We sell toys and gift kits online, and I want a walking warrior robot that a child of eight or older builds at home. It has two legs, a pilot under a see-through canopy that opens, and arms with weapons that stay where they're put. One small screwdriver, no glue, no soldering, 25 screws at most. Most returns on kits like this are "I built it and it doesn't walk", so parts that can go in wrong cost us money. We plan 100,000 a year. It should sell for about $30, so I need it boxed for about $7.

It should walk a metre in under 40 seconds on a bare table or wooden floor, whatever the arms are doing. Straight ahead is fine. If it's switched off in mid-step it should stay up on a table that's 3 degrees out of level. It runs on 3 V from ordinary household cells and should walk for two hours on a set. A jammed leg mustn't cook anything. With the arms level, keep it under 200 mm tall and inside 150 by 150 mm on the shelf, and under 250 g with cells, because postage hurts.

It gets dropped in the post and off tables, so think of 0.85 m onto a hard floor, and a 10 N finger push on anything that opens. It must pass EN 71 and EN IEC 62115: cells reachable only with a tool, and no screw to lose when they're changed. The maker is a toy plastics moulder with small presses. They have no paint line, and they won't build a mould with more than four slides.

## Design

## What the walk asks for

I expect 180 g with cells, but use 220 g (2.2 N) for loads, because the 180 is only an estimate. Three cases matter:

- **Walking:** one leg carries 2.2 N.
- **Jam:** the full stall torque goes into one leg.
- **Stopped in mid-step:** the toy stands on one foot, with its weight over the centreline and the leg 30 mm to one side.

The third case shapes the feet. The first two size the drive.

## One motor, two cranks, rigid legs

| Choice | Taken | Rejected, and why |
|---|---|---|
| Drive | One motor, one cross shaft, a crank at each end | Two motors: 17 g and a second gear train more, and nothing keeps the legs half a turn apart. Steering isn't asked for |
| Leg | Rigid, on a crank pin and a fixed pin in a slot | Jointed knee: each extra pivot adds play at the foot, where balance has millimetres to spare |
| Cells | Two AAA in series | Two AA: 29 mm side by side against 21, and about 23 g more, high in the torso. That takes 220 g to 243 of the 250 allowed |
| Reduction | Four spur stages | Three stages: 150 rpm and only 20 mN m. A worm sets the motor square to the crank shaft and pushes along the motor's own shaft |

The crank pin turns in a round hole in the thigh. A second pin, fixed to the gearbox, runs in a slot behind it. With a 6 mm crank the leg rises, falls and swings about 15° each way without a knee or ankle joint.

## Getting from 7,600 to 41 rpm

Each stage is 10 to 37 teeth, module 0.5, at 11.8 mm centres. Four stages give 3.7⁴ = 187, so the crank turns at 7,600 / 187 = 41 rpm. The three compound gears are identical and share one mould.

| At the crank | mN m |
|---|---|
| Needed: 2.2 N × 6 mm | 13 |
| Rated: 0.55 × (3.7 × 0.9)⁴ | 68 |
| Stalled: 1.4 × (3.7 × 0.9)⁴ | 172 |

A jam puts 172 / 6 = 29 N on a crank pin, with the push square to the crank, and 172 / 9.25 = 19 N on the last tooth. With a form factor of 0.25, that tooth sees 19 / (4.6 × 0.5 × 0.25) = 33 MPa, about half of what acetal yields at.

The shaft is 3 mm steel in plain 3.1 mm bores of the case. Its weakest section is where the flat starts, 14.4 mm from the middle of the thigh: 29 × 14.4 / 1.84 mm³ = 227 MPa in the worst direction. Cold-worked C10C yields at about 300 MPa, so it carries that; a plastic shaft would not. The bore nearer the jammed leg sees 29 × 39.5 / 23.4 = 49 N from the leg and up to 12 N from the gear on 3 × 3 mm, or 7 MPa. ABS yields at about 40 MPa, so that is acceptable for a brief stall, and at $7 a kit I buy no bearings.

## Feet that cross the centreline

A foot that stopped at the centreline would leave the weight on its edge. So the inner prongs cross it. The front one is 43.5 mm long and ends 13.5 mm past the middle; the rear one is 36 mm long and ends 6 mm past. The line between the tips passes about 9 mm beyond the centre of mass.

The two feet therefore overlap in plan and must step over each other. The rear inner prongs end in tongues less than 2 mm thick for that reason. Pads under the inner tips stand 1.5 mm below the sole, to take up play in the leg and sag in the prong.

## Hard to build wrong

- The flats on the two shaft ends face opposite ways. Each crank disc fits one way only, so the legs are always half a turn apart.
- Both discs are the same piece, as are both guide pins and both shoulder connectors.
- The motor comes with capacitor, leads and a keyed socket. Contacts, fuse and switch come as one harness with the plug. Nothing is soldered at home.
- Gear pins stand tight in the right gearbox half. Their seats in the left half are 0.12 mm larger than the pins, so the case closes over all three.
- Covers, weapon halves and outer arm shells press on over crush ribs, at about 25 N a peg, and the cannon snaps into its fist. That leaves 20 screws: 15 tapping screws, four wide-headed ones that keep the legs on, and the lid screw.

## Arms, canopy and cell lid

Each arm turns on a 9 mm journal in an O-ring squeezed by a fifth. Stops allow 60° above level and 12° below. Further up, the toy would sit back as it walks; further down, the forearm would meet the thigh.

The canopy opens 60° on a 1.5 mm steel pin. Three ribs in its bore drag on the pin, and a heel stops it.

The cockpit is the cell lid. Two hooks and one necked M2 screw in a brass insert hold it, and the undone screw stays in the lid. The lid then slides 5 mm and lifts off.

## Pieces and processes

At 100,000 a year, moulding suits nearly everything. With no paint line, each colour is its own piece.

| Pieces | Material | Process | What it asks of the shape |
|---|---|---|---|
| Gearbox, waist, legs, thigh covers, torso, arms, weapons, cockpit, pilot | ABS | Injection moulding | Mostly half shells with 1.2 mm walls and 1° draft |
| Feet | ABS | Injection moulding | Hollow from the sole; ankle eye open downward, so no slide |
| Gears, crank discs, guide pins, shoulder connectors | Acetal | Injection moulding | Gates clear of running faces |
| Canopy, nose lens | Clear PC | Injection moulding | Canopy needs three slides |
| Crank shaft | Steel C10C, nickel plated | Cold heading, flats milled | Hexagon collar carries the output gear |
| Cell contacts | Brass C260, nickel plated | Stamping | Clips that fold over the box wall |
| Cell springs | Spring steel, nickel plated | Coiling | Soldered to the contacts |

Bought: the 130 motor, capacitor, resettable fuse (0.2 A hold, not the model's 0.3 A), slide switch, plug and socket, O-rings, steel pins, screws and insert.

## Leads that never cross a joint

Red and black leads run beside the cell box, through slits in its sides and down through the floor to the plug. The socket sits in the waist. Below it, the motor's leads enter the gearbox through a notch and lie in a gripping slot, more than 5 mm from any wheel.

## Order of building and repair

1. Lay motor, pins, shaft and gears in the right gearbox half; grease and close.
2. Press on the crank discs and fit the guide pins.
3. Close the waist round gearbox, socket and torso tray.
4. Lay in the harness, lens and shoulder connectors; screw on the torso shell.
5. Close each leg round its foot, hang it on its two pins, drive the keeper screws and press on the cover.
6. Add arms, weapons, cells and cockpit.

To free a leg, prise off its cover at the notch and undo two screws.

## Check against the brief

| Target | Verdict |
|---|---|
| 25 screws, no glue or solder | Met: 20 |
| One screwdriver, a child of eight | To be tested: an outer arm shell has three pegs, so about 75 N by hand. Each crank disc is worse: 0.1 mm of grip on 6 mm of steel shaft takes an estimated 300 N, so that grip must be cut before release. The output gear and the motor's pinion sit about as tight, so they must come already pressed on |
| Nothing goes in wrong | Met for the crank discs and the keyed plug; gears and left and right pieces are to be tried by children, and the cell box still needs polarity marks |
| Under 200 mm tall, arms level | Met: about 170, or 184 with the canopy open. With an arm fully raised the cannon reaches 212 |
| 150 × 150 mm | Met: about 127 × 127 at the longest arm pose |
| Under 250 g | Met by estimate: 180, or 220 as used for loads |
| 1 m in 40 s | To be tested: an estimated 60 mm a turn gives about 25 s, or 29 with the smaller fuse |
| Walks in any arm pose | To be tested; with both arms fully up it may rock over backward on a grippy floor; if it does, the 60° stop must come down |
| Stays up at 3° | To be tested; estimated to tip at about 5.5° |
| Arms and canopy stay put | To be tested: the drag of O-rings and hinge ribs isn't yet worked out against the weight they hold |
| 3 V, two hours | 3 V met. Life to be tested: about 1 Ah / 0.15 A = 6.7 h |
| Safe when jammed | To be tested: stall is about 0.63 A, over the switch's 0.5 A rating, and the fuse trips at 0.6, so tired cells may not trip it. The fuse must become one of 0.2 A hold and 0.4 A trip, under the switch's rating. It can add 2.3 Ω to the circuit's 3 / 0.63 = 4.8, which costs about 15% of the speed and leaves a stall of 0.42 A that may not trip it, and at 40 °C it holds only about 0.16 A against the 0.15 of walking; so it must be tried walking in the heat, and jammed on fresh and on tired cells until the motor gets no hotter; if that is too hot, it needs a thermal cut-out. Near dead centre the push on a crank pin can also exceed 29 N, so shaft and bores must be worked out for that peak |
| 0.85 m drop | To be tested; the thin rear tongues are the weak spot, and need a tougher plastic if they crack |
| 10 N push | To be tested: 10 N × 47 mm on a 2.4 mm heel is about 200 N at its edge, and the heel and hinge lugs have yet to be calculated for it |
| EN 71, EN IEC 62115 | To be tested; the lid needs a tool and keeps its screw |
| Four slides a mould | Met: the cockpit needs four |
| Small presses | Not shown: the torso tray, about 65 × 109 mm, must be checked against the maker's clamping force |
| $7 boxed | Not costed; moulds, parts and packing must be priced first. One motor, plain bores, repeated pieces, coloured resin and no circuit board serve it |

Foot and leg moulds should wait until a printed sample has walked.

Open points, not yet in the model that follows:

- Fuse: the model still has the 0.3 A one. This holds up the kit's release until the smaller one has passed the jam test and the walk in the heat.
- Cell box: the model has no polarity marks. They too must be there before release.
- Crank discs: their grip on the shaft is still 0.1 mm.

design.py (build123d, millimetres) builds the pieces and their assembly, and ends with product, the parts list, where each made piece names the folder of its shop programs. Its other words: bodies: what moves as one, the first standing still; joins: how the copies of a body hold; joints: a tree, each at 0 in the pose drawn; holds_by: the pair that keeps a setting, or hand, or load; flexible: thin and springy; stops: copies that meet at the end of a range; loops: pins that close a linkage; couples: gears, screws, belts and cables; springs: their two ends; cables: drawn only; order: each copy with the way it comes from, and how far; show: about six seconds of the product at work; along: threaded on before the wire is fixed; yearly: how many are made in a year; spec: the ratings, loads, sizes and flows of such a product; drives: what moves each axis; tools: tool points with their payload; balances: it walks, flies, swims or balances. Part 1 of 4:

FILE: design.py
"""Walking mech kit: a battery toy of moulded half shells, with one motor that turns two leg cranks."""

import functools
import math

from build123d import *


# An outline is a list of corners (u, v) or (u, v, corner radius). Side outlines are (y, z), plans are (x, y).
SIDE, PLAN, UNDERSIDE = Plane.YZ, Plane.XY, Plane((0, 0, 0), (1, 0, 0), (0, 0, -1))

# Moulding
WALL = 1.2
DRAFT = 1.0
PIN_DRAFT = 0.6  # bosses, ribs and bores
SHUT_OFF = 4  # where the mould's halves shut on each other
ROUND, RIB_ROUND = WALL / 2, 0.4  # inside corners of the shells; roots of ribs and bosses
RUN_OUT = 0.02  # a root's round ends so far inside its floor
LEAD_IN = 0.3
PLAY, PIN_PLAY = 0.3, 0.2  # beside moving pieces; round pins and journals, on the diameter
STEEL_PLAY = 0.1  # round the gear pins and the crank shaft, on the diameter
GRIP, HUB_GRIP = 0.05, 0.1  # on the motor's shaft and can and the foot's spine; on the crank shaft's hexagon and flats
PEG_PLAY, CRUSH = 0.3, 0.2  # a press peg is so much smaller than its hole, and so much larger over its ribs
CRUSH_RIB_W, CRUSH_RIB_L = 0.5, 1.6  # about 25 N a peg
SLIDE = 0.1  # pieces that are only put together
LINE_W, LINE_DEEP = 0.6, 0.35  # panel lines

# Tapping screws 2 x 6 and the pegs that locate the shells
SCREW_D, SCREW_L, HEAD_D, HEAD_H = 2, 6, 3.8, 1.65
WASHER_HEAD_D, WASHER_H = 8, 0.5
PILOT_D, PILOT_DEEP, CLEAR_D, COUNTERBORE_D = 1.6, 6.5, 2.3, 4.4
BOSS_D, WELL_D, SEAT_T = 4, 6.8, 1.6
PEG_D, PEG_L, COLUMN_D, SOCKET_D = 2.4, 3, 3.4, 4.6

# Axes. The crank axis stands over the origin.
CRANK_Z = 66.5  # over the sole
CRANK_R = 6
CRANK_ANGLE = 18  # the left pin stands this far ahead of bottom centre
GUIDE = (23.5, -3)  # guide pin, from the crank axis
SLOT_RISE, SLOT_OVERRUN = 11, 0.6  # the slot climbs toward the rear
SHOULDER = (21.5, 132)
TORSO_TILT = 20  # nose down
ARM_X, LEG_X = 45, 30  # seams of the limbs
ARM_ANGLE = {1: 8, -1: -31}  # left and right forearm, below level

# Gear train: four stages of 10 to 37 teeth, 187 to 1
# The contact ratio is 1.33 as drawn, 1.15 with the bores' play taken up, and above 1 where a stall bends the pins to their left seats.
MODULE, PINION_Z, WHEEL_Z, SHIFT, PRESSURE_ANGLE = 0.5, 10, 37, 0.25, 20
BACKLASH, TIP_RELIEF = 0.03, 0.04  # off each tooth, and off the tips of the pinions
CENTRES = MODULE * (PINION_Z + WHEEL_Z) / 2 + STEEL_PLAY / 2
PINION_L, WHEEL_T, OUTPUT_T, GEAR_HUB_D, GEAR_HUB_L = 6, 2, 4.6, 3.8, 0.4
WHEEL_HUB_D = 7.6  # wider than the post that it runs against, so that its gate stands free
GEAR_STEP, GEAR_X, END_PLAY = 5.5, -4.7, 0.2
AXLE_D, AXLE_L, AXLE_OUT, AXLE_BOSS_D = 1.5, 14, 2.5, 3.5
AXLE_SEATS = {1: AXLE_D + 0.12, -1: AXLE_D}  # the pins stand without play in the right half, next to the pinions; the left half steadies their tips
OUTPUT_HUB_D, OUTPUT_HUB_X, OUTPUT_RIM_D = 6.6, -9.8, 14.4
SHAFT_D, SHAFT_L, SHAFT_FLAT = 3, 41.6, 0.6  # the flats at its ends face opposite ways, and set the cranks half a turn apart
SHAFT_HEX_AF, SHAFT_HEX_L = 4, 3.5  # the collar that carries the output gear
MOTOR_BEHIND, MOTOR_X, PINION_X = 2.2, 9.5, 2.2  # behind the guide pin, its front face, and the pinion from that face
MOTOR_D, MOTOR_FLATS, MOTOR_L, MOTOR_CAP, MOTOR_TABS = 20.1, 15.1, 25, 5, 3  # 130 can motor
MOTOR_SHAFT_D, MOTOR_SHAFT_L, MOTOR_BOSS_D, MOTOR_BOSS_H, MOTOR_TAB_AT = 2, 8, 6.1, 1.6, 6.6
MOTOR_EDGE_R, PINION_CAP = 0.9, 0.6
CRADLE_ANGLE, RIB_T, CRADLE_R, CRADLE_X, CRADLE_FLAT_AT = 26, 1.1, 7, 2, 4
WEB_X, LEAD_GRIP_AT = 5.4, 17.7  # edge of the webs that brace the gear posts; the slot for the leads, from the crank

# Gearbox, from the crank axis
DRUM_D, DRUM_X, RECESS_X = 33.5, 20.4, 18.6
DISC_D, DISC_T, DISC_RING_D, DISC_EYE_D, DISC_EYE_DEEP = 30, 1.7, 18, 4.6, 0.6
GATE_FLAT = 0.4  # on the disc's rim, opposite the pin: what is left of the gate stays 0.7 clear of the recess
BEARING_D, BEARING_X = 8, (10.2, 13.2)  # the crank shaft runs in these bosses
HUB_D, HUB_X = 5.4, BEARING_X[1] + END_PLAY  # the disc's hub stops on the shoulder of the shaft's flat
PIN_D, PIN_COLLAR_D, PIN_END_X = 6.2, 8.2, 34.5
TAIL_D, TAIL_STEP_X, TAIL_END_D, TAIL_X, TAIL_RING_D, TAIL_RING_DEEP = 29, 16, 27.4, 20.8, 18, 0.6
GUIDE_FLANGE_D, GUIDE_SEAT_X = 11, 20.5
NECK_X, NECK = 12, [(-26.5, -4), (-23.5, -9), (-12, -11.5), (10, -8), (22.5, 3), (22.5, 12), (13, 20), (0, 23.5), (-13, 27.5), (-22, 21), (-26, 7)]
BUCKLE_X, BUCKLE = 10.5, [(-35, 4.8), (-36.5, -1.7), (-31.5, -6.3), (-18, -5.6), (-18, 5.5), (-29, 7)]
BELLY_D, BELLY_X = 37, 5.5
KEEL_X, KEEL = 15, [(9, -13), (9, -18.5), (12.5, -20.5), (15, -19), (15, -13)]
EAR, EAR_D, EAR_X, EAR_RIB = (24, -23), 8.6, 6.5, 0.6
COLLAR, COLLAR_TILT = (-30.5, 5), 23  # centre of the collar's face, and the rise of its axis
SNOUT = [(-2.9, 0), (-2.6, 9.8), (-2, 10.5), (18, 10.5), (18.3, 0)]  # along the collar's axis, radius
GEARBOX_SCREWS = [((-30, 0.6), 7.5), ((-18.5, 11.3), 8.5)]  # place and height of the seat
EAR_SEAT = 1.8
GEARBOX_PEGS = [(-19.8, -3.6), (-7.3, 23)]
TRUNNIONS, TRUNNION_D, TRUNNION_L = [(-18.5, 17.5), (-12, 22.5)], 3, 2
LEAD_D, LEAD_EXIT_ALONG, LEAD_EXIT_X = 1, 9.8, 7  # the leads leave through the neck's top, beside the gears
LEAD_NOTCH_W = 3.3  # at the seam

# Waist, from the crank axis; its top edge follows the tray's keel
WAIST_X = 15.5
WAIST_LEVELS = [  # height, front top and rear top along the torso, then the corners from the rear round to the front
    (0, -59.5, -11.1, [(18, 30), (9, 13), (-18, 5), (-26, 6.5), (-33, 26), (-29, 33)]),
    (9, -57.5, -11.2, [(12, 31), (1, 13.3), (-18, 5.5), (-24.5, 7), (-30, 26), (-26, 33.5)]),
    (WAIST_X, -52, -11.3, [(3, 32), (-12, 14), (-18, 7), (-23, 7.5), (-23.5, 26), (-19.5, 34.5)]),
]
COLLAR_X = 15.3
COLLAR_BODY = [(-1.3, 0), (-1, 15.6), (3, 21), (18, 22.5), (18.4, 0)]  # along its axis, radius
COLLAR_SIDE = [(-42, 33), (-33.4, 12.4), (-28.3, 7.5), (-23.5, 12.5), (-15, 14), (-15, 33)]
SHIELD_X, SHIELD = 16.5, [(-11, 25, 2), (-7, 25, 2), (2.5, 34)]
SHIELD_TOP = (-50.5, -12)  # along the torso
CHEST_BOSS, CHEST_BOSS_D, CHEST_BOSS_X = (-28.5, 23.3), 9, 16.3
BACK_BOSS, BACK_BOSS_D, BACK_BOSS_X = (22.5, 23.5), 14.6, 11
BACK_WEB_X, BACK_WEB = 7.5, [(4, 33), (21.5, 29.5), (21.5, 19), (12, 13.5), (4, 16)]
LUG_Y, LUG_Z, LUG_T, LUG_W, LUG_PIN_D = (-46, -19.5), -13.5, 3, 8.4, 3  # the tray's lugs, along the torso
WAIST_SEATS = (13.8, 8.8, LUG_T / 2 + SLIDE + SEAT_T)  # of the chest and back screws
LUG_WEB_L = 12  # a web under each lug's post

# Leg, as the left one stands
LEG_IN, LEG_OUT, SHIN_OUT = 8.6, 4.2, 7
THIGH = [(-7.3, 66), (-9, 58.5), (-7.5, 57), (-7.5, 47), (-9.5, 45), (-9, 38), (15, 38), (16.5, 44.5), (34.5, 53), (35.5, 71.8), (14, 72, 60)]
SHIN = [(-9.2, 42.2), (-12, 40.3), (-17, 24), (-21.5, 20), (-31, 14), (-33, 9), (-32, 3), (-12, 3), (5, 18), (11, 29), (14, 41.5)]
SHIN_FRONT_X = 7.4  # inner side of the shin's toe
KNEE_CAP, KNEE_CAP_X = [(-10, 40.3), (-18.8, 37.5), (-17.6, 25), (-10, 25)], 6.2
KNEE, KNEE_D, KNEE_X, KNEE_EYE_D = (12, 36.5), 12.5, 11, 6
KNEE_TABS, KNEE_TAB_W, KNEE_TAB_X = [(10.8, 29), (13.2, 44)], 4.4, 9.5
CALF, CALF_X = [(4, 43), (18, 42), (25, 31), (25.5, 26), (17, 19.5), (16.5, 13.5), (5, 13.5), (-8, 22)], 5.6
TENDON, TENDON_X = [(5, 16), (14, 16), (14, 10), (11, 8.5), (5, 11)], 2.6
SHIN_PLATE = [(-7.3, 40.3), (4, 40.3), (4.5, 32), (10, 28.5), (3, 23.5), (-12, 21)]
LADDER_RUNGS, LADDER_X = 5, 3.5
HOOF_Y, HOOF_R, HOOF_Z, HOOF_TOP = -11.5, 16.5, 1, 21
TOE_FLARE, TOES_W, TOE_GAPS = [(HOOF_Z + 0.7, 20.5), (6, 20, 4), (10, 15, 7), (14.5, 13)], (30, 22), (-6.5, 0, 6.5)  # z, radius
ANKLE, ANKLE_PIN_D = (HOOF_Y, 11.2), 4.4
LEG_SCREWS = [((10.5, 51), 2), (ANKLE, 9.5)]  # the seats lie in the inner shell
LEG_PEGS = [(-7, 32)]
COVER_PEGS = [(7, 52.5), (23, 56)]

# Thigh cover
COVER_T, COVER_PANEL_T, COVER_EDGE = 5, 6.6, 1
COVER_NOTCH, COVER_NOTCH_DEEP = (20.5, 27.5, 44, 52), 1.2  # in the lower rim, to prise the cover off
COVER = [(-7.3, 66), (-9, 58.5), (-7.8, 57), (-7.8, 46), (-8.8, 45.3), (-8.8, 42.5), (7, 46), (18, 45.5), (29, 49.5), (36, 54), (37.5, 71.8), (14, 72, 60)]
COVER_PANEL = [(2, 47.5), (28, 52.5), (34, 57.5), (34.5, 67.5), (17, 66), (2.5, 62.5)]
COVER_SCOOP = [(-11, 58.5), (-7.5, 58), (-3, 55), (-3, 49), (-7.5, 45.8), (-11, 45.6)]
COVER_LATCHES = [(1.5, 57.5, 5), (1.5, 50.5, 5), (33.8, 62, 4.6)]  # y, z, height
COVER_HATCH = [(11.5, 53.5), (17.5, 55), (18, 60), (11.5, 58.7)]
COVER_LINES = [[(16.5, 64.5), (21, 60.5), (27, 61), (27.5, 65.5)], [(22, 53), (22.3, 54.5), (27.5, 58), (29.5, 55.8)]]

# Foot, in the leg's coordinates
SPINE_W, SPINE_H, SPINE_DRAFT, FOOT_WALL, FOOT_ROUND = 9, 8.5, 1.5, 1.2, 0.5
SPINE = [(-58.5, 0), (-58, 6.5), (-52.5, 11.6), (-45.5, 11.2), (-43, SPINE_H), (4, SPINE_H), (16, 7.5, 6), (20, 3.5), (20.5, 0)]
SPINE_PLAN = [(SPINE_W / 2, -63), (SPINE_W / 2, -47), (6.2, -19, 300), (SPINE_W / 2, 11), (SPINE_W / 2, 25)]
SPINE_RIBS, EJECTOR_AT = [-42, -33, -17.5, -5.5, 5], 0.72
SOLE_END, HEEL_RISE = 16, 27  # behind this the sole rises, so that the foot lands on its rear bar and not on its heel
BARS = [(-47, 43.5, 31), (11, 36, 29)]
# The rear inner prongs pass over each other, so they end in low tongues; they are swept back to catch the toy as it lands
BLADE = [(3.5, 0.3, 6.2), (18.5, -0.1, 5), (22, -0.7, 1.1), (BARS[1][1], -0.9, 0.8)]  # reach, underside and top: full height up to the tongue
BLADE_SWEEP, BLADE_CORED = 5, 17  # degrees; reach
PAD_L, PAD_DROP = 2.5, 1.5  # the pads under the inner tips stand below the sole by what leg and prongs give under load
PRONG_ROOT, PRONG_TIP, PRONG_LIFT, PRONG_END, PRONG_EDGE = (9, 6.4), (5.4, 4.4), 0.6, 2.5, 1.5  # width and height
LUG_R, LUG_X = 4.6, 3  # round the ankle pin

# Torso, from the shoulder axis; its shells part at z = 0
HULL = [(12.5, -86.3, 12), (25, -67, 40), (30.5, -40, 40), (30.5, -30)]
HULL_TOP, HULL_BOTTOM, HULL_ROUND, HULL_TAPER = 7.5, -8.6, 7, 4
HULL_GROOVES = [-80, -68, -59.5]
BELLOWS, BELLOWS_X, BELLOWS_RINGS = (-33, -12), 27.4, [-27.3, -23.2]
KEEL_Z, TRAY_KEEL = -9, [(15.5, -62, 4), (18, -40), (18, 15.5)]
ROOF = 15.5
CABIN = [  # height, plan
    (0, [(11.5, -86, 11), (22, -68, 6), (25.5, -28), (24, 15.5)]),
    (5.5, [(10.7, -84.2, 10), (19.9, -67.3, 6), (22.3, -28), (21.1, 14.3)]),
    (9.3, [(10.2, -81.3, 9), (18.4, -66.7, 5), (20.1, -28), (19.1, 13.5)]),
    (12.4, [(11, -75.3, 6), (17.2, -66, 4), (18.3, -28), (17.4, 12.8)]),
    (ROOF, [(13.3, -68.3, 2.5), (16, -64.8, 2.5), (16.5, -28), (15.8, 12.1)]),
]
BROW, BROW_H, NOSE_SLOPE = [(6, -7.5), (11, -7.5), (14.2, -0.6), (6, -0.6)], 0.8, 24  # down the nose from the roof
CABIN_RIDGES = [[(16.4, -26.2), (22.5, -29)], [(16.1, -63), (20.8, -64)]]  # down each side of the cabin
RAIL_X, RAIL = (13.8, 16), [(-46, 14), (-44.5, 17), (-28, 17), (-26.5, 18.2), (-20, 18.2), (2, 15.8), (2, 14)]
SHOULDER_X, SHOULDER_BOX, SHOULDER_BOX_Z = 32.5, (-19.5, 15), -7.5
SHOULDER_DOME = [(17, 0), (17.3, 9), (21.5, 16, 10), (29, 19.8, 3.6), (SHOULDER_X - 0.55, 16), (SHOULDER_X, 0)]  # x, radius
SHOULDER_SUMP = [(21, 0), (21.4, 12.8), (22.5, 14), (30.5, 14), (SHOULDER_X - 0.9, 12.8), (SHOULDER_X - 0.6, 0)]
NOZZLE, NOZZLE_D, NOZZLE_Y, NOZZLE_L = (23, 10.5), 12, 18.5, 2.4
POD, POD_Z = [(12.5, 10), (12.5, 22.5, 1.5)], 4.6
HATCH = [(12.8, -59, 2), (12.8, -5.5, 2)]
TORSO_SCREWS, TORSO_SEAT = [(16, 9), (-16, 9)], -3  # driven from below
NOSE_SCREW, NOSE_SEAT = (0, -64.5), 3  # driven from above, under the cockpit
LENS_W, LENS_H, LENS_R, LENS_Z, LENS_Y, LENS_BACK, LENS_EAR = 18, 7, 2.6, 1.2, -87.6, -81, 1.4
LID_HOOK_Y, LID_HOOK, LID_SLIDE = (-53.5, -49), (1.8, 1.5), 5  # a hook is stem and toe; the lid slides to a stop, and lifts off there
LID_SCREW, LID_SCREW_L, LID_THREAD_L, LID_NECK_D = (0, 8), 9, 3.4, 1.5  # captive screw M2, necked under its head
TOWER_D, TOWER_H, TOWER_BORE_D, TOWER_WEB = 6, 5.4, CLEAR_D, 1.5  # this tower of the lid bears on the insert, and the undone screw draws back into it
INSERT_D, INSERT_L, INSERT_BOSS_D = 3, 4, 6  # brass insert M2
LID_RIB_Y = (-34, -16)  # hold the cells down

# Shoulder connector
JOURNAL_D, FLANGE_D, FLANGE_X, JOURNAL_X = 9, 19, (23.5, 27), (19.5, 33)
SPIGOT, SPIGOT_L, SPIGOT_BOSS_D = (7.2, 5.6, 1.3), 5, 10.6  # sides and corner radius
ARM_STOPS = (-60, 12)  # forearm below level: further up, the toy would sit back as it walks; further down, the thigh would meet it
STOP_EAR_D, STOP_EAR_T, STOP_RIB_T = 24, 3, 1.6  # two ears on the flange meet a rib of the tray and one of the shell
SHOULDER_CORD, SQUEEZE = 1.5, 0.2  # an O-ring on the journal, squeezed by a fifth, holds the arm

# Cells (IEC R03, AAA), contacts and switch
CELL_D, CELL_L, CELL_X, CELL_Z = 10.3, 44.3, 5.9, 4
BOX_Y, BOX_W, BOX_TOP, BOX_T = (-57.5, -7), 23, 11, 1.2
CELL_RIBS = [-43.5, -21]  # pressed down at its plus end, a cell rocks up over the nearer rib
DIVIDER_TOP, SCOOP_Z, SCOOP_L, SCOOP_R = 7, 2, (24, 13), 6  # the box's walls are scooped for a finger, to below the cells' middle
STRIP_T, STRIP_R, CLIP_W, CLIP_L, CLIP_CORNER = 0.3, 0.3, 8, 11.5, 1
BRIDGE_W, TAG_L, TAG_HOLE_D, TAG_HOLE_AT = CLIP_W + 2 * CELL_X, 5.5, 1.4, 2
TAG_SET = 1  # the tag is bent so far past square, and grips the wall
FUSE_D, FUSE_T, FUSE_PITCH, FUSE_LEG = 7.4, 3.1, 5.1, 5  # radial resettable fuse
SPRING_D, SPRING_WIRE, SPRING_FREE, SPRING_COILS = 5.5, 0.45, 9, 4
LEAD_X, LEAD_Z, LEAD_SLIT = 15.5, -2.8, 1.6  # along the box, and through a slit in each side to the plug
PLUG, PLUG_SOCKET, PLUG_IN, PLUG_PITCH, PLUG_KEY = (5.8, 4.5, 6.8), (7.8, 6.2, 9), 4.5, 2, (2.2, 0.5)  # 2-pin connector
PLUG_PIN_D = 0.8
PLUG_SOCKET_Z, PLUG_RIB_X, PLUG_WINDOW_L = KEEL_Z - 0.3, 2, 12  # the socket lies in the waist, under a window in the tray
SWITCH_Y, SWITCH_SIZE, SWITCH_EARS, SWITCH_TRAVEL, LEVER = 17.5, (11, 5.6, 5), 15, 3, (3, 6, 2.8)

# Cockpit, canopy and pilot, in the torso's coordinates
DECK_X, DECK = 15.5, [(-67, ROOF), (-66.7, 16.7), (-52, 18.7), (-44, 18.7), (-44, ROOF)]
DECK_VENT, DECK_VENT_Z = [(6.5, -69), (6.2, -58.5, 1)], 16.5
CABIN_FLOOR, SILL, SILL_REAR, SILL_STEP = 16.7, 20.7, 23, (-26, -21)
COAMING = [(10.8, -50, 5), (15.5, -36, 25), (15.8, -4)]
FOOTWELL = [(12, -35.1, 1), (12.6, -3)]
BACK_BASE, BACK_TOP, BACK_Z = [(16, -5.4), (15, 3.8, 2)], [(13.7, -5.1), (12.8, 3, 2)], 34.5
HINGE, HINGE_D, HINGE_X = (-5.2, 37.5), 4.6, (7.1, 11)
HINGE_PIN_D, HINGE_PIN_L, HINGE_HEAD_D, HINGE_HEAD_H, KNURL_L = 1.5, 21, 2.5, 0.6, 2.5  # knurled under its head, which is sunk in the left lug
HINGE_BORES = (HINGE_PIN_D + 0.05, HINGE_PIN_D + 0.3)  # in the lugs and the knuckle
HINGE_RIB_L, HINGE_DRAG = 3, 0.08  # three ribs in the knuckle's bore press on the pin, and hold the canopy open
KNUCKLE_X = HINGE_X[0] - 0.15
CANOPY_LEAN, CANOPY_T, CANOPY_REAR, CANOPY_OPENS = 8, 1.3, -5.6, 60
HEEL_L = 2.4  # the heel comes down flat on the back wall
TONGUE = [(-14, 34.3), (-10.5, 35), (-7, 36.7), (-5.9, 36.7), (-5.9, 33), (-9, 33.1)]  # the roof thickens toward the knuckle
CANOPY_FRAME_Y, CANOPY_BADGE = -38.5, [(-4.5, -42), (0, -47.5), (4.5, -42)]
CANOPY = [(-51, 10, 21.6, 2.5), (-45, 12.2, 25.3, 3), (-38, 14.2, 28.8, 3.5), (-28, 15.2, 32.4, 3.5), (-16, 15.3, 34.7, 3.5), (-3, 15.4, 35.5, 3.5)]  # y, half width, crown, shoulder radius
DASH, DASH_PLAN = [(-47, ROOF), (-46.7, 21), (-36, 25.6, 2), (-35.5, ROOF)], [(8.5, -49), (11.3, -34)]
DASH_SCREEN = [(0, 1, 0.9), (4, 8.5, 0.9), (-4, 8.5, 0.9)]  # up the dashboard's slope
HEAD, HELMET_D, HEAD_BASE = (-15, 27), 11, 23
PILOT_CHEST, PILOT_KNEES_Y = [(6, -27, 2), (7.4, -8.6, 2)], -34.7
PILOT_PEGS, PILOT_PEG_D, PILOT_SOCKET_D = [(0, -14), (0, -21)], 3.2, 5.6  # the neck is such a peg too

# Arm, from the shoulder axis with the forearm level
BALL, BALL_R, BAND_W = (0.5, -2), 12, 3
GUARD_X, GUARD = 12, [(-16, -13.8), (-19.7, -4.5, 13), (-16, 7.5, 18), (-1, 19, 15), (12, 12.5), (1, 4.5), (-6, -2), (-8, -13.8)]
GUARD_CHIN = (4.2, -1)  # half width at its lower end, and where it is full again
BADGE, BADGE_X = [(-19.7, -6.6), (-20.3, -2, 12), (-18.3, 3.8), (-13, 3.8), (-13, -6.6)], (3.3, 6.8)
UPPER_X, UPPER = 7, [(-9, -6), (-9, -18), (6, -17.5), (7, -6)]
BICEP_X, BICEP = 5, [(-7.3, -13), (-7.3, -29), (2.5, -29), (2.5, -13)]
ELBOW_X, ELBOW = 7.5, [(-17, -25), (4, -25), (6.5, -29), (5, -38), (-1.5, -44), (-17, -45)]
ELBOW_CAP_X, ELBOW_CAP = 9.3, [(-12, -32), (-1, -28.5), (2.5, -35), (-3.5, -42.5), (-12, -42.5)]
ELBOW_HUB, ELBOW_HUB_D = (-5, -36), 6
FOREARM_X, FOREARM = 9, [(-39, -30), (-28, -25.7), (-12, -22.5), (-9.5, -26), (-13, -46), (-17.5, -46.3), (-18, -47.3), (-22, -47.5), (-22.5, -48.5), (-30, -48.6), (-39, -45.5)]
FOREARM_ROOM = [*FOREARM[:6], *FOREARM[-2:]]  # runs straight behind the steps
CUFF = [(-41, -29), (-37.5, -28.3), (-37.5, -46.5), (-41, -45.6)]
FOREARM_PLATE = [(-35.5, -38), (-27, -36), (-15.5, -40), (-17.5, -43.5), (-30, -45.5), (-35.5, -43.5)]
FOREARM_LINE = [(-35.5, -32), (-26, -31), (-17, -33)]
THIGH_RELIEF_X, THIGH_RELIEF = 6, [(-42, -44.7), (-36, -44.7), (-20, -50.3)]  # the inner lower edge is bevelled further, to clear the rising thigh
WRIST_X, WRIST = 5.5, [(-49, -31), (-35, -31), (-35, -43), (-49, -43)]
FIST_X, FIST_Y, FIST_Z, FINGERS = 7.5, (-59.5, -44), (-28.3, -45.5), 4
THUMB_X, THUMB_Y, THUMB_Z = 10.5, (-54.7, -44.5), (-35, -26)
HANDLE_Y, HANDLE_X = (-55, -47.5), 3  # the weapon socket through the fist
FIST_RIB_Z, BARB, BARB_ARM_T, BARB_ARM_Z = (-39.6, -38.2), 0.7, 1.6, -27.5  # the handle snaps under this rib
ARM_PEGS = [(-12.5, 2), (0, -33), (-31, -33)]
MOUNTS = [(-33.5, -38), (-26, -38)]  # the gun's pegs

# Cannon, in the arm's coordinates
CANNON_Z = -19.3
CANNON = [(-99.5, 4.9), (-96, 5.6), (-82, 7.2), (-73, 7.2), (-62, 6.8), (-48, 6.3), (-46, 5.7), (-38.5, 5.3), (-38, 4.9), (-30, 4.4), (-28.5, 3)]
CANNON_RINGS = [-71, -68.8, -66.6, -64.4, -44.5, -42.8, -41.1]
CANNON_BORE = [(-101, 3.5), (-96, 4), (-82, 5.5), (-64, 5), (-48, 4.7), (-46, 4), (-38.5, 3.7), (-31, 3)]
MUZZLE_SLOT, MUZZLE_SLOT_END = 2.2, -83
SIGHT_X, SIGHT = 1.6, [(-75, -14), (-69, -5, 1.5), (-52, -5, 1.5), (-44, -15)]
SIGHT_EYE = [(-63.5, -12.2), (-64, -8), (-57, -8), (-52.5, -12.5)]
FIN_X, FIN = 2, [(-77.5, -24), (-75.5, -40.5, 2), (-61, -36, 1), (-61, -24)]
CORE_D, CORE_Y, CORE_FLANGE_D = 6.6, (-98.5, -74), 8.6
CANNON_PEGS = [-71.2, -54, -37.5]  # the first stands right behind the core

# Gun, in the arm's coordinates
GUN_X, GUN_T = 14.1, 5
BARREL_Z, BARREL_PITCH, BARRELS = -33.5, 6.8, 3
BARREL = [(-69.5, 0), (-69.4, 2.8), (-68.5, 3.65), (-66, 3.65), (-65.5, 2.9), (-53, 2.9), (-52.9, 0)]
BARREL_BORE_D = 3.6
BREECH_Y, BREECH_Z, BREECH_BANDS = (-56, -41), (-28.3, -50.8), [-54.5, -46.5]
SCOPE_Z, SCOPE_BORE_D, EYEPIECE_D = -21, 5, 3.8
SCOPE = [(-54.3, 0), (-54.2, 3.9), (-53, 5), (-50.5, 5), (-50, 5.8), (-42.5, 5.8), (-40, 4), (-36, 3.6), (-35.9, 0)]
MAGAZINE_X, MAGAZINE = 5, [(-45, -26), (-33, -26), (-31, -30), (-22, -30.5), (-22, -43), (-45, -43)]
AMMO_BOX_X, AMMO_BOX = 7.2, [(-39.5, -31.5), (-30, -31.2), (-30, -42), (-39.5, -42.3)]
GUN_PLATE = [(-53, -33.5, 1.5), (-43.5, -33.5, 1.5), (-43.5, -43.5, 1.5), (-53, -43.5, 1.5)]
GUN_PEGS = [(-43.5, -44), (-41, -30.5), (-29.8, -34.5)]


def lean(high, angle=DRAFT):
    return high * math.tan(math.radians(angle))


def polar(radius, angle, about=(0, 0)):
    return about[0] + radius * math.cos(math.radians(angle)), about[1] + radius * math.sin(math.radians(angle))


def bearing(a, b):
    return math.degrees(math.atan2(b[1] - a[1], b[0] - a[0]))


def apex(a, b):
    """The gear axis that lies one centre distance from both a and b, to the left of the way from a to b."""
    return polar(CENTRES, bearing(a, b) + math.degrees(math.acos(math.dist(a, b) / 2 / CENTRES)), a)


def on_torso(y, z):
    """A place on the torso, from the crank axis."""
    return polar(z, TORSO_TILT + 90, polar(y, TORSO_TILT, (SHOULDER[0], SHOULDER[1] - CRANK_Z)))


CRANK = (0, 0)
DRIVE_LINE = bearing(CRANK, GUIDE)
MOTOR = polar(MOTOR_BEHIND, DRIVE_LINE, GUIDE)
FIRST_AXLE = polar(-CENTRES, DRIVE_LINE, MOTOR)
SECOND_AXLE = apex(CRANK, FIRST_AXLE)
AXLES = [apex(CRANK, SECOND_AXLE), SECOND_AXLE, FIRST_AXLE]  # from the crank up to the motor
GEAR_L = PINION_L + WHEEL_T + GEAR_HUB_L
RATIO = WHEEL_Z / PINION_Z
CRANK_PIN = {side: polar(side * CRANK_R, -90 - CRANK_ANGLE, (0, CRANK_Z)) for side in (1, -1)}
GUIDE_PIN = (GUIDE[0], GUIDE[1] + CRANK_Z)
SLOT_OFFSET = math.dist(CRANK_PIN[1], GUIDE_PIN) * math.sin(math.radians(SLOT_RISE))  # by which the slot's line misses the crank pin
SLOT_ANGLE = {side: bearing(CRANK_PIN[side], GUIDE_PIN) + math.degrees(math.asin(SLOT_OFFSET / math.dist(CRANK_PIN[side], GUIDE_PIN))) for side in (1, -1)}
SLOT_ENDS = [
    polar(math.sqrt((math.hypot(*GUIDE) + way * CRANK_R) ** 2 - SLOT_OFFSET**2) + way * SLOT_OVERRUN, SLOT_ANGLE[1], polar(SLOT_OFFSET, SLOT_ANGLE[1] - 90, CRANK_PIN[1]))
    for way in (-1, 1)
]
LEAD_GRIP = polar(LEAD_GRIP_AT, bearing(CRANK, SECOND_AXLE))
LEAD_EXIT_WAY = bearing(NECK[6], NECK[7])
LEAD_EXIT = polar(WALL / 2, LEAD_EXIT_WAY + 90, polar(LEAD_EXIT_ALONG, LEAD_EXIT_WAY, NECK[6]))
SHAFT_HEX_X = (GEAR_X + OUTPUT_T - SHAFT_HEX_L, GEAR_X + OUTPUT_T)
BOX_MIDDLE = sum(BOX_Y) / 2
ARM_SWING, SPIGOT_TURN = (ARM_STOPS[1] - ARM_STOPS[0]) / 2, TORSO_TILT - sum(ARM_STOPS) / 2  # midway, the ears lie in the torso's parting
SPIGOT_OUTLINE = (-SPIGOT[0] / 2, SPIGOT[0] / 2, -SPIGOT[1] / 2, SPIGOT[1] / 2, SPIGOT[2])
WAIST_SCREWS = list(zip((CHEST_BOSS, BACK_BOSS, on_torso(LUG_Y[1], LUG_Z)), WAIST_SEATS))
HEEL = [polar(along, CANOPY_OPENS, polar(HINGE[1] - BACK_Z, CANOPY_OPENS - 90, HINGE)) for along in (0, HEEL_L)]
SPRING_L = BOX_Y[1] - BOX_Y[0] - 2 * STRIP_T - CELL_L


def box(u0, u1, v0, v1, r=0):
    return [(u0, v0, r), (u1, v0, r), (u1, v1, r), (u0, v1, r)]


def both_sides(half):
    return [*half, *[(-p[0], *p[1:]) for p in reversed(half)]]


def strip(a, b, width, ends=0.0):
    """The outline of a bar from a to b; ends: how far it runs on past them, rounded."""
    way = bearing(a, b)
    a, b = polar(-ends, way, a), polar(ends, way, b)
    return [(*polar(width / 2, way + turn, p), 0.96 * ends) for p, turn in ((a, -90), (b, -90), (b, 90), (a, 90))]


def inset(outline, by):
    """The outline moved inward, by one distance or by one for each edge. A chamfer that is used up drops out."""
    count = len(outline)
    by = by if isinstance(by, list) else [by] * count
    spots = [Vector(p[0], p[1]) for p in outline]
    way = math.copysign(1, sum(spots[k - 1].cross(spots[k]).Z for k in range(count)))
    edges = []
    for k, (spot, back) in enumerate(zip(spots, by)):
        along = (spots[(k + 1) % count] - spot).normalized()
        edges.append((spot + Vector(-along.Y, along.X) * (way * back), along, back, (*outline[k], 0)[2]))
    while True:
        moved = []
        for (p, a, before, _), (q, b, after, radius) in zip(edges[-1:] + edges, edges):
            turn = a.cross(b).Z
            spot = p + a * ((q - p).cross(b).Z / turn)
            moved.append((spot.X, spot.Y, radius and max(radius - math.copysign(1, turn * way) * (before + after) / 2, 0.2)))
        lengths = [(Vector(q[:2]) - Vector(p[:2])).dot(edge[1]) for p, q, edge in zip(moved, moved[1:] + moved, edges)]
        if min(lengths) > 0.01:
            return moved
        del edges[lengths.index(min(lengths))]


def sketch(outline, plane=SIDE):
    """A face on the plane, from straight edges and corner arcs."""
    spots, runs = [Vector(p[0], p[1]) for p in outline], []
    for k, spot in enumerate(spots):
        a, b = (spots[k - 1] - spot).normalized(), (spots[(k + 1) % len(spots)] - spot).normalized()
        radius, half = outline[k][2] if len(outline[k]) > 2 else 0, math.radians(a.get_angle(b)) / 2
        reach = radius / math.tan(half)
        runs.append([spot + a * reach, spot + (a + b).normalized() * (radius / math.sin(half) - radius), spot + b * reach] if radius else [spot])
    with BuildSketch(plane) as face:
        with BuildLine():
            arcs = [ThreePointArc(*run, mode=Mode.PRIVATE) for run in runs if len(run) > 1]
            add(arcs + [Line(run[-1], after[0], mode=Mode.PRIVATE) for run, after in zip(runs, runs[1:] + runs[:1])])
        make_face()
    return face.sketch


def corners(part, hollow=False):
    """The sharp edges of a part that stand out, or those that are hollow."""
    normals = {}
    for face in part.faces():
        for edge in face.edges():
            normals.setdefault(edge, []).append(face.normal_at(edge @ 0.5))
    return ShapeList(edge for edge, n in normals.items() if n[0].get_angle(n[-1]) > 30 and (n[0].cross(n[-1]).dot(edge % 0.5) < 0) == hollow)


def rounded(room, rim, radius=ROUND):
    """A room with all its corners rounded but those on the plane of its rim."""
    return room.fillet(radius, corners(room).filter_by(lambda edge: abs(rim.to_local_coords(edge @ 0.5).Z) > 0.01))


def pad(outline, top, edge=0.0, wall=0.0, base=0.0, plane=SIDE, draft=DRAFT, mode=Mode.ADD):
    """A drafted pad from base to top with a chamfered edge; with wall, the room inside it."""
    way, high, edge = math.copysign(1, top - base), abs(top - base) - wall, edge and max(edge - 0.6 * wall, 0)
    levels = [(0, 0), (high - edge, lean(high - edge, draft))] + [(high, lean(high, draft) + edge)] * bool(edge)
    loft([sketch(inset(inset(outline, wall), back), plane.offset(base + way * rise)) for rise, back in levels], ruled=True, mode=mode)


def walled(outline, top, edge, wall, base=0.0, plane=SIDE, mode=Mode.ADD):
    """A pad of a shell; with wall, the rounded room inside it, which follows only a wide chamfer."""
    with BuildPart(mode=Mode.PRIVATE) as body:
        pad(outline, top, edge * (not wall or edge > WALL), wall, base, plane)
    add(rounded(body.part, plane.offset(base)) if wall else body.part, mode=mode)


def rib(outline, root, floor, tip, plane=SIDE, draft=PIN_DRAFT, radius=RIB_ROUND, mode=Mode.ADD):
    """A drafted pad from root to tip, with a round where it stands on a flat floor."""
    with BuildPart(mode=Mode.PRIVATE) as body:
        pad(outline, tip, base=root, plane=plane, draft=draft)
        prism(inset(outline, -radius - 0.1), root, floor + math.copysign(RUN_OUT, root - tip), plane)
        fillet(corners(body.part, hollow=True), radius)
    add(body.part, mode=mode)


def rooted(ribs, room, where=lambda edge: True):
    """What stands of the ribs in a room, with rounds at their roots."""
    with BuildPart() as between:
        add(room)
        add(ribs, mode=Mode.SUBTRACT)
        roots = between.edges(Select.NEW).filter_by(where)
        fillet([edge for edge in corners(between.part) if edge in roots], RIB_ROUND)
    return room - between.part


def prism(outline, base, top, plane=SIDE, mode=Mode.ADD):
    extrude(sketch(outline, plane.offset(base)), top - base, dir=plane.z_dir, mode=mode)


def turned(profile, at=(0, 0), plane=SIDE, mode=Mode.ADD):
    """A profile of (radius, height), turned about the plane's normal through at."""
    origin = plane.from_local_coords(tuple(at))
    return revolve(sketch(profile, Plane(origin, plane.x_dir, -plane.y_dir)), Axis(origin, plane.z_dir), mode=mode)


def pattern(profile, places, plane=SIDE, mode=Mode.ADD):
    """One turned feature at each of the places."""
    add([turned(profile, at, plane, Mode.PRIVATE) for at in places], mode=mode)


def drum(at, d, top, edge=0.0, wall=0.0, base=0.0, plane=SIDE, draft=DRAFT, radius=0.0, mode=Mode.ADD):
    """A round pad, d across at its base, whose edge is chamfered or has a radius."""
    way, high, edge = math.copysign(1, top - base), abs(top - base) - wall, 0 if radius else edge and max(edge - 0.6 * wall, 0)
    r, top = d / 2 - wall, base + way * high
    rim = [(r - lean(high - edge, draft), top - way * edge)] * bool(edge) + [(r - lean(high, draft) - edge, top, radius)]
    turned([(0, base), (r, base), *rim, (0, top)], at, plane, mode)


def posts(places, d, root, tip, plane=SIDE, draft=PIN_DRAFT, mode=Mode.ADD):
    """Bosses, or the holes of core pins: d across at the tip, and wider toward the root."""
    high = abs(tip - root)
    with Locations(*[plane.location * Location((*at, root), (0 if tip > root else 180, 0, 0)) for at in places]):
        Cone(d / 2 + lean(high, draft), d / 2, high, align=(Align.CENTER, Align.CENTER, Align.MIN), mode=mode)


def bosses(places, d, root, floor, tip, plane=SIDE, draft=PIN_DRAFT, mode=Mode.ADD):
    """Posts with a round where they stand on a flat floor."""
    r, foot = d / 2 + lean(abs(tip - floor), draft), floor + math.copysign(RUN_OUT, root - tip)
    pattern([(0, tip), (d / 2, tip), (r, foot, RIB_ROUND), (r + ROUND, foot), (r + ROUND, root), (0, root)], places, plane, mode)


def barrel(profile, at=(0, 0), angle=0, wall=0.0, plane=SIDE, mode=Mode.ADD, radius=0.0):
    """Half a turned body whose axis lies in the parting plane. The profile (along, radius) starts and ends on the axis; radius rounds its rims."""
    frame = Plane(plane.from_local_coords(at), plane.from_local_coords(polar(1, angle)) - plane.origin, plane.z_dir)
    first, *rims, last = inset(profile, [wall] * (len(profile) - 1) + [0])
    revolve(sketch([first, *[(u, v, r or radius) for u, v, r in rims], last], frame), Axis(frame.origin, frame.x_dir), 180, mode=mode)


def pegs(places, d=PEG_D, root=0.0, tip=-PEG_L, plane=SIDE):
    """Locating pegs with a lead-in. Long ones taper beyond the usual length."""
    way, long = math.copysign(1, tip - root), abs(tip - root)
    taper = [(d / 2, root + way * (PEG_L - LEAD_IN))] * (long > PEG_L + 0.5)
    end = d / 2 - lean(long - PEG_L, DRAFT) * bool(taper)
    pattern([(0, root - way / 5), (d / 2, root - way / 5), *taper, (end, tip - way * LEAD_IN), (end - LEAD_IN, tip), (0, tip)], places, plane)


def three_ribs(at, reach, start, end, plane=SIDE, mode=Mode.INTERSECT):
    """A star of three arms, which leaves crush ribs of what it is cut with."""
    root = CRUSH_RIB_W / math.sqrt(3)
    arms = [(polar(root, angle - 60, at), *[polar(reach, angle, polar(root, angle + turn, at)) for turn in (-60, 60)]) for angle in (90, 210, 330)]
    prism([corner for arm in arms for corner in arm], start, end, plane, mode)


def ribbed_pegs(places, d=PEG_D, root=0.0, tip=-PEG_L, plane=SIDE):
    """Press pegs for holes of that diameter: a clear core with three ribs 0.25 high, which are crushed as it goes in."""
    way, crest, core = math.copysign(1, tip - root), (d + CRUSH) / 2, (d - PEG_PLAY) / 2
    start, end = root - way / 10, tip - way * 1.5 * LEAD_IN
    with BuildPart(mode=Mode.PRIVATE) as ribbed:
        pegs(places, 2 * core, root, tip, plane)
        for at in places:
            with BuildPart():
                turned([(0, start), (crest, start), (crest, root + way * CRUSH_RIB_L), (core - 0.05, end), (0, end)], at, plane)
                three_ribs(at, d, start, end, plane)
    add(ribbed.part)


def bore(at, d, start, end, plane=SIDE, lead_in=LEAD_IN / 2):
    """A parallel hole for a steel pin or shaft, chamfered where that enters."""
    way = math.copysign(1, end - start)
    turned([(0, start), (d / 2 + lead_in, start), (d / 2, start + way * LEAD_IN), (d / 2, end), (0, end)], at, plane, Mode.SUBTRACT)


def sockets(places, d=PEG_D, mouth=0.0, floor=PEG_L + 0.4, plane=SIDE):
    """Blind holes with a lead-in: parallel over the length of a peg, and tapered beyond it."""
    way = math.copysign(1, floor - mouth)
    deep = abs(floor - mouth)
    taper = [(d / 2, mouth + way * PEG_L)] * (deep > PEG_L + 0.5)
    end = d / 2 - lean(deep - PEG_L, PIN_DRAFT) * bool(taper)
    pattern([(0, mouth), (d / 2 + LEAD_IN / 2, mouth), (d / 2, mouth + way * LEAD_IN), *taper, (end, floor), (0, floor)], places, plane, Mode.SUBTRACT)


def counterbore(at, seat, top, plane=SIDE):
    """The well of a screw's head, down to its seat, and the clearance hole on through it."""
    way, r = math.copysign(1, top - seat), COUNTERBORE_D / 2
    under = seat - way * (SEAT_T + 0.1)
    turned([(0, under), (CLEAR_D / 2, under), (CLEAR_D / 2, seat), (r, seat), (r + lean(abs(top - seat), PIN_DRAFT), top), (0, top)], at, plane, Mode.SUBTRACT)


def panel_line(path, face, plane=SIDE):
    """A shallow line along a path on a flat face."""
    with BuildSketch(plane.offset(face - LINE_DEEP)) as line:
        for a, b in zip(path, path[1:]):
            add(sketch(strip(a, b, LINE_W, LINE_W / 2), PLAN))
    extrude(line.sketch, 2 * LINE_DEEP, dir=plane.z_dir, mode=Mode.SUBTRACT)


def mirrored(part):
    with BuildPart() as other:
        mirror(part, about=SIDE)
    return other.part


# Hip: gearbox, gears, cranks and waist. Half shells are drawn on the +x side, and mirrored for the other.

TAIL = strip(polar(14.3, DRIVE_LINE), GUIDE, TAIL_D, TAIL_D / 2)


@functools.cache
def gearbox_body(wall=0.0):
    inside = ROUND * bool(wall)
    with BuildPart() as body:
        drum(CRANK, DRUM_D, RECESS_X if wall else DRUM_X, 0.3, wall, radius=inside)
        walled(TAIL, TAIL_STEP_X, 0.4, wall)
        drum(GUIDE, TAIL_END_D + 0.3, TAIL_X - TAIL_RING_DEEP * bool(wall), 0.6, wall, base=TAIL_STEP_X - 4, radius=inside)
        walled(NECK, NECK_X, 0.8, wall)
        walled(BUCKLE, BUCKLE_X, 0.4, wall)
        barrel(SNOUT, COLLAR, COLLAR_TILT, wall, radius=inside)
        drum(CRANK, DISC_D + 2 * PLAY + 2 * inside, RECESS_X, wall=-wall, base=DRUM_X + 2, draft=0.5, radius=RIB_ROUND * (not wall), mode=Mode.SUBTRACT)  # the crank disc's recess
    return body.part


def motor_outline(gap):
    """The can's section, which the cradle ribs hold."""
    with BuildSketch() as can:
        with Locations(Location(MOTOR, DRIVE_LINE)):
            Circle(MOTOR_D / 2 + gap)
            Rectangle(MOTOR_FLATS + 2 * gap, 2 * MOTOR_D, mode=Mode.INTERSECT)
    return can.sketch


def gear_webs(side):
    """Webs from the gear posts to one another and to the shell. In the left half only one post is long."""
    last, middle, first = AXLES
    screw = GEARBOX_SCREWS[1][0]
    webs = [(last, GEARBOX_PEGS[1]), (last, polar((BOSS_D / 2 + PLAY) * (side > 0), bearing(screw, last), screw))]
    if side < 0:
        webs += [(last, middle), (middle, first), (middle, polar(2.2 * CENTRES, bearing(CRANK, middle))), (first, polar(BEARING_D / 2 - 0.2, DRIVE_LINE))]
    with BuildPart() as room:
        drum(CRANK, DRUM_D, RECESS_X, wall=WALL - RUN_OUT)
        pad(box(-DRUM_D, DRUM_D, -DRUM_D, DRUM_D), NECK_X, wall=WALL - RUN_OUT)  # the neck's floor
        pad(TAIL, TAIL_STEP_X, wall=WALL - RUN_OUT)
    for a, b in webs:
        with BuildPart() as web:
            pad(strip(a, b, RIB_T + 0.35), WEB_X, base=DRUM_X + 1, draft=PIN_DRAFT)
        yield rooted(web.part, room.part, lambda edge: a == last or edge.center().X > RECESS_X - WALL)


def motor_cradle(side):
    """Ribs round the can and behind its rear flat, which takes the tooth force. Each half wedges its end of the can."""
    far, floor = DRUM_X + 1, MOTOR_X if side > 0 else MOTOR_L - MOTOR_X
    tight = floor - (MOTOR_EDGE_R if side > 0 else MOTOR_CAP)
    gap = lambda x: lean(tight - x, PIN_DRAFT) - GRIP / 2
    with BuildPart() as cradle:
        for angle in (CRADLE_ANGLE, -CRADLE_ANGLE, 180 + CRADLE_ANGLE, 180 - CRADLE_ANGLE):
            pad(strip(*[polar(r, DRIVE_LINE + 90 + angle, MOTOR) for r in (CRADLE_R, TAIL_D / 2 + 1)], RIB_T + 0.4), CRADLE_X, base=far, draft=PIN_DRAFT)
        for across in (CRADLE_FLAT_AT, -CRADLE_FLAT_AT):
            foot = polar(across, DRIVE_LINE + 90, MOTOR)
            pad(strip(*[polar(r, DRIVE_LINE, foot) for r in (CRADLE_R - 1, TAIL_D / 2)], RIB_T + 0.4), CRADLE_X, base=far, draft=PIN_DRAFT)
        levels = [(CRADLE_X - 0.1, 2 * LEAD_IN), *[(x, gap(x)) for x in (CRADLE_X + 1, floor + 0.05)]]
        loft([SIDE * Pos(0, 0, x) * motor_outline(clear) for x, clear in levels], ruled=True, mode=Mode.SUBTRACT)
    with BuildPart() as tail:
        pad(TAIL, far + 2 * WALL, wall=WALL - RUN_OUT)
    on_wall = lambda edge: edge.length > TAIL_STEP_X and (edge.center().Y > GUIDE[0] or edge.center().Z < GUIDE[1])  # the upper front rib stands free in the neck
    return cradle.part + rooted(cradle.part, tail.part, on_wall)


def lead_exit(length, width):
    """An outline in the neck's top wall, where the leads leave."""
    return strip(*[polar(way * length / 2, LEAD_EXIT_WAY, LEAD_EXIT) for way in (-1, 1)], width)


def lead_notch(mode=Mode.SUBTRACT):
    """In the right half. A tongue of the left half shuts it down on the leads, which stay over 5 mm from every wheel."""
    pad(lead_exit(LEAD_NOTCH_W, 3 * WALL), LEAD_EXIT_X, draft=SHUT_OFF, mode=mode)

def gearbox_half(side):
    """The left half takes the screws' heads; the right one has their bosses, and motor, leads and gears are laid into it."""
    far, floor = DRUM_X + 1, RECESS_X - WALL
    ends = [side * (GEAR_X + k * GEAR_STEP + (GEAR_L + END_PLAY if side > 0 else -END_PLAY)) for k in range(len(AXLES))]
    with BuildPart() as room:
        add(gearbox_body(WALL))
        walled(KEEL, KEEL_X, 0.5, WALL)
        walled(box(EAR[0] - EAR_D / 2, EAR[0] + EAR_D / 2, EAR[1] + COUNTERBORE_D / 2, EAR[1] + 10), EAR_X, 0.5, WALL)
        add(motor_cradle(side), mode=Mode.SUBTRACT)
        for web in gear_webs(side):
            add(web, mode=Mode.SUBTRACT)
        bosses([CRANK], BEARING_D, far, floor, BEARING_X[0], mode=Mode.SUBTRACT)
        bosses(GEARBOX_PEGS, COLUMN_D if side < 0 else SOCKET_D, far, NECK_X - WALL, -1, mode=Mode.SUBTRACT)
        for (at, seat), root in zip(GEARBOX_SCREWS * (side > 0), (BUCKLE_X, NECK_X)):
            bosses([at], WELL_D, far, root - WALL, seat - SEAT_T, mode=Mode.SUBTRACT)
    with BuildPart() as half:
        add(gearbox_body())
        drum(CRANK, BELLY_D, BELLY_X, 1)
        pad(KEEL, KEEL_X, 0.5)
        pad(strip((EAR[0], EAR[1] + 6), EAR, EAR_D, EAR_D / 2), EAR_X, 0.5)
        drum(EAR, EAR_D + 2 * EAR_RIB, 1.2, 0.3)
        add(room.part, mode=Mode.SUBTRACT)
        drum(GUIDE, TAIL_RING_D, TAIL_X - TAIL_RING_DEEP, 0.3, base=TAIL_X + 1, mode=Mode.SUBTRACT)
        drum(GUIDE, GUIDE_FLANGE_D, GUIDE_SEAT_X, base=TAIL_X - TAIL_RING_DEEP)
        posts([GUIDE], BOSS_D, GUIDE_SEAT_X, PIN_END_X - END_PLAY)  # the guide pin is screwed down on this post
        sockets([GUIDE], PILOT_D, PIN_END_X - END_PLAY, PIN_END_X - PILOT_DEEP - 0.5)
        pegs(TRUNNIONS, TRUNNION_D, NECK_X, NECK_X + TRUNNION_L)  # held by the waist
        posts([CRANK], HUB_D + 2 * PIN_PLAY, RECESS_X + 0.1, BEARING_X[1], mode=Mode.SUBTRACT)
        bore(CRANK, SHAFT_D + STEEL_PLAY, BEARING_X[0], HUB_X, lead_in=LEAD_IN)
        for at, end in zip(AXLES, ends):  # gear pins
            bosses([at], AXLE_BOSS_D, RECESS_X - WALL / 2, floor, end, draft=0.55)
            bore(at, AXLE_SEATS[side], end, end - END_PLAY + (AXLE_OUT + 0.1 if side > 0 else AXLE_L - GEAR_L - AXLE_OUT), lead_in=LEAD_IN)
        if side > 0:
            tongue = [(lead_exit(LEAD_NOTCH_W - 2 * SLIDE + 2 * lean(x, SHUT_OFF), WALL - 0.05 + 2 * lean(x, PIN_DRAFT)), x) for x in (0, LEAD_D - LEAD_EXIT_X)]
            loft([sketch(outline, SIDE.offset(x)) for outline, x in tongue], ruled=True)
            for at, seat in [*GEARBOX_SCREWS, (EAR, EAR_SEAT)]:
                counterbore(at, seat, far)
            posts([EAR], CLEAR_D, EAR_SEAT, -0.1, mode=Mode.SUBTRACT)
            sockets(GEARBOX_PEGS, PEG_D + 0.1, floor=8)
        else:
            for (at, seat), root in zip(GEARBOX_SCREWS, (BUCKLE_X, NECK_X)):
                bosses([at], BOSS_D, root - WALL / 2, root - WALL, SEAT_T - seat)
                sockets([at], PILOT_D, SEAT_T - seat, SEAT_T - seat + PILOT_DEEP + 2)
            slot = [polar(way, bearing(CRANK, LEAD_GRIP) + 90, LEAD_GRIP) for way in (-1, 1)]
            pad(strip(*slot, LEAD_D), WEB_X + 2.5 * LEAD_D, base=WEB_X - 0.1, mode=Mode.SUBTRACT)  # grips the leads
            lead_notch()
            sockets([EAR], PILOT_D, 0, SCREW_L - EAR_SEAT + 0.7)
            drum(EAR, COUNTERBORE_D, EAR_X - 1, base=EAR_X + 1, mode=Mode.SUBTRACT)
            for at in GEARBOX_PEGS:
                drum(at, PEG_D, -PEG_L, LEAD_IN, draft=PIN_DRAFT)
    return half.part


def make_gearbox_left():
    return gearbox_half(1)


def make_gearbox_right():
    return mirrored(gearbox_half(-1))


def gear_sketch(teeth, shift, height):
    """Involute teeth, with one of them on the x axis."""
    pitch = MODULE * teeth / 2
    base, tip, root = pitch * math.cos(math.radians(PRESSURE_ANGLE)), pitch + MODULE * (1 + shift) - TIP_RELIEF * (shift > 0), pitch - MODULE * (1.25 - shift)
    involute = lambda r: math.sqrt(max(r * r / base**2 - 1, 0)) - math.acos(min(base / r, 1))
    thick = MODULE * (math.pi / 2 + 2 * shift * math.tan(math.radians(PRESSURE_ANGLE))) - BACKLASH
    half = lambda r: math.degrees(thick / 2 / pitch + involute(pitch) - involute(r))
    low, step = max(base, root), 360 / teeth
    flank = [low, (low + tip) / 2, tip]
    with BuildSketch(PLAN.offset(height)) as gear:
        for mid in (k * step for k in range(teeth)):
            with BuildLine():
                for way in (-1, 1):
                    ThreePointArc(*[polar(r, mid + way * half(r)) for r in flank])
                    if low > root:
                        Line(polar(root, mid + way * half(low)), polar(low, mid + way * half(low)))
                Line(polar(tip, mid - half(tip)), polar(tip, mid + half(tip)))
                Line(polar(root, mid + half(low)), polar(root, mid + step - half(low)))
        make_face()
    return gear.sketch


def hexagon(across_flats):
    return [polar(across_flats / math.sqrt(3), 60 * k) for k in range(6)]


def make_pinion():
    """Its blind bore bottoms on the motor's shaft."""
    with BuildPart() as pinion:
        extrude(gear_sketch(PINION_Z, SHIFT, 0), PINION_L)
        drum((0, 0), GEAR_HUB_D, PINION_L + PINION_CAP, base=PINION_L, plane=PLAN)
        bore((0, 0), MOTOR_SHAFT_D - GRIP, 0, MOTOR_SHAFT_L - PINION_X, PLAN)
    return pinion.part


def make_compound_gear():
    with BuildPart() as gear:
        extrude(gear_sketch(PINION_Z, SHIFT, 0), PINION_L)
        extrude(gear_sketch(WHEEL_Z, -SHIFT, PINION_L), WHEEL_T)
        drum((0, 0), WHEEL_HUB_D, GEAR_L, base=GEAR_L - GEAR_HUB_L, plane=PLAN)
        bore((0, 0), AXLE_D + STEEL_PLAY, 0, GEAR_L, PLAN)
    return gear.part


def make_output_gear():
    """z is the distance from the middle of the hip. Its socket bottoms on the shaft's collar."""
    floor, face = SHAFT_HEX_X
    web, socket = face - WHEEL_T, SHAFT_HEX_AF - HUB_GRIP
    with BuildPart() as gear:
        extrude(gear_sketch(WHEEL_Z, -SHIFT, GEAR_X), OUTPUT_T)
        drum((0, 0), OUTPUT_RIM_D, web, base=GEAR_X, plane=PLAN, mode=Mode.SUBTRACT)
        drum((0, 0), OUTPUT_HUB_D, OUTPUT_HUB_X, LEAD_IN, base=web, plane=PLAN, draft=PIN_DRAFT)
        prism(hexagon(socket), floor, face, PLAN, Mode.SUBTRACT)
        pad(hexagon(socket + 2 * LEAD_IN), face - 2 * LEAD_IN, base=face, plane=PLAN, draft=30, mode=Mode.SUBTRACT)
        bore((0, 0), SHAFT_D - GRIP, floor, OUTPUT_HUB_X, PLAN)
    return gear.part


def make_crank_shaft():
    """z is the distance from the middle of the hip."""
    end, r = SHAFT_L / 2, SHAFT_D / 2
    with BuildPart() as shaft:
        turned([(0, -end), (r - LEAD_IN, -end), (r, LEAD_IN - end), (r, end - LEAD_IN), (r - LEAD_IN, end), (0, end)], plane=PLAN)
        prism(hexagon(SHAFT_HEX_AF), *SHAFT_HEX_X, PLAN)
        for way in (1, -1):
            prism(box(way * (r - SHAFT_FLAT), way * SHAFT_D, -SHAFT_D, SHAFT_D), way * HUB_X, way * end, PLAN, Mode.SUBTRACT)
    return shaft.part


def flatted(d, height):
    """A section of the disc's hole; its flat faces the crank pin."""
    with BuildSketch(PLAN.offset(height)) as section:
        Circle(d / 2)
        with Locations((d - SHAFT_FLAT, 0)):
            Rectangle(d, d, mode=Mode.SUBTRACT)
    return section.sketch


def make_crank_disc():
    """z is the distance from the middle of the hip."""
    back, pin, leg = RECESS_X + PLAY, (CRANK_R, 0), LEG_X - LEG_IN - 0.1
    face, hole = back + DISC_T, SHAFT_D - HUB_GRIP
    with BuildPart() as disc:
        drum((0, 0), DISC_D, face, 0.3, base=back, plane=PLAN)
        pad(box(GATE_FLAT - DISC_D / 2, DISC_D, -DISC_D, DISC_D), leg, base=back, plane=PLAN, mode=Mode.INTERSECT)
        drum((0, 0), DISC_RING_D, face + 0.15, base=face, plane=PLAN, draft=45)
        drum((0, 0), HUB_D, HUB_X, LEAD_IN, base=back, plane=PLAN, draft=PIN_DRAFT)
        drum(pin, PIN_COLLAR_D, leg, base=face, plane=PLAN)
        drum(pin, PIN_D, PIN_END_X, LEAD_IN, base=leg, plane=PLAN, draft=PIN_DRAFT)
        drum((0, 0), DISC_EYE_D, face - DISC_EYE_DEEP, base=leg, plane=PLAN, mode=Mode.SUBTRACT)
        loft([flatted(hole + LEAD_IN, HUB_X), flatted(hole, HUB_X + 2 * LEAD_IN), flatted(hole, face)], ruled=True, mode=Mode.SUBTRACT)
        sockets([pin], PILOT_D, PIN_END_X, PIN_END_X - PILOT_DEEP - 0.5, PLAN)
        posts([pin], PIN_D - 3, back, PIN_END_X - PILOT_DEEP - 2, PLAN, mode=Mode.SUBTRACT)  # cored from behind
    return disc.part


def make_guide_pin():
    """A flanged sleeve, which the keeper screw clamps on the gearbox's post."""
    leg = LEG_X - LEG_IN - 0.1
    with BuildPart() as pin:
        drum((0, 0), GUIDE_FLANGE_D, leg, 0.2, base=GUIDE_SEAT_X, plane=PLAN)
        drum((0, 0), PIN_D, PIN_END_X, LEAD_IN, base=leg, plane=PLAN, draft=PIN_DRAFT)
        posts([(0, 0)], BOSS_D + SLIDE, GUIDE_SEAT_X, PIN_END_X, PLAN, mode=Mode.SUBTRACT)
    return pin.part
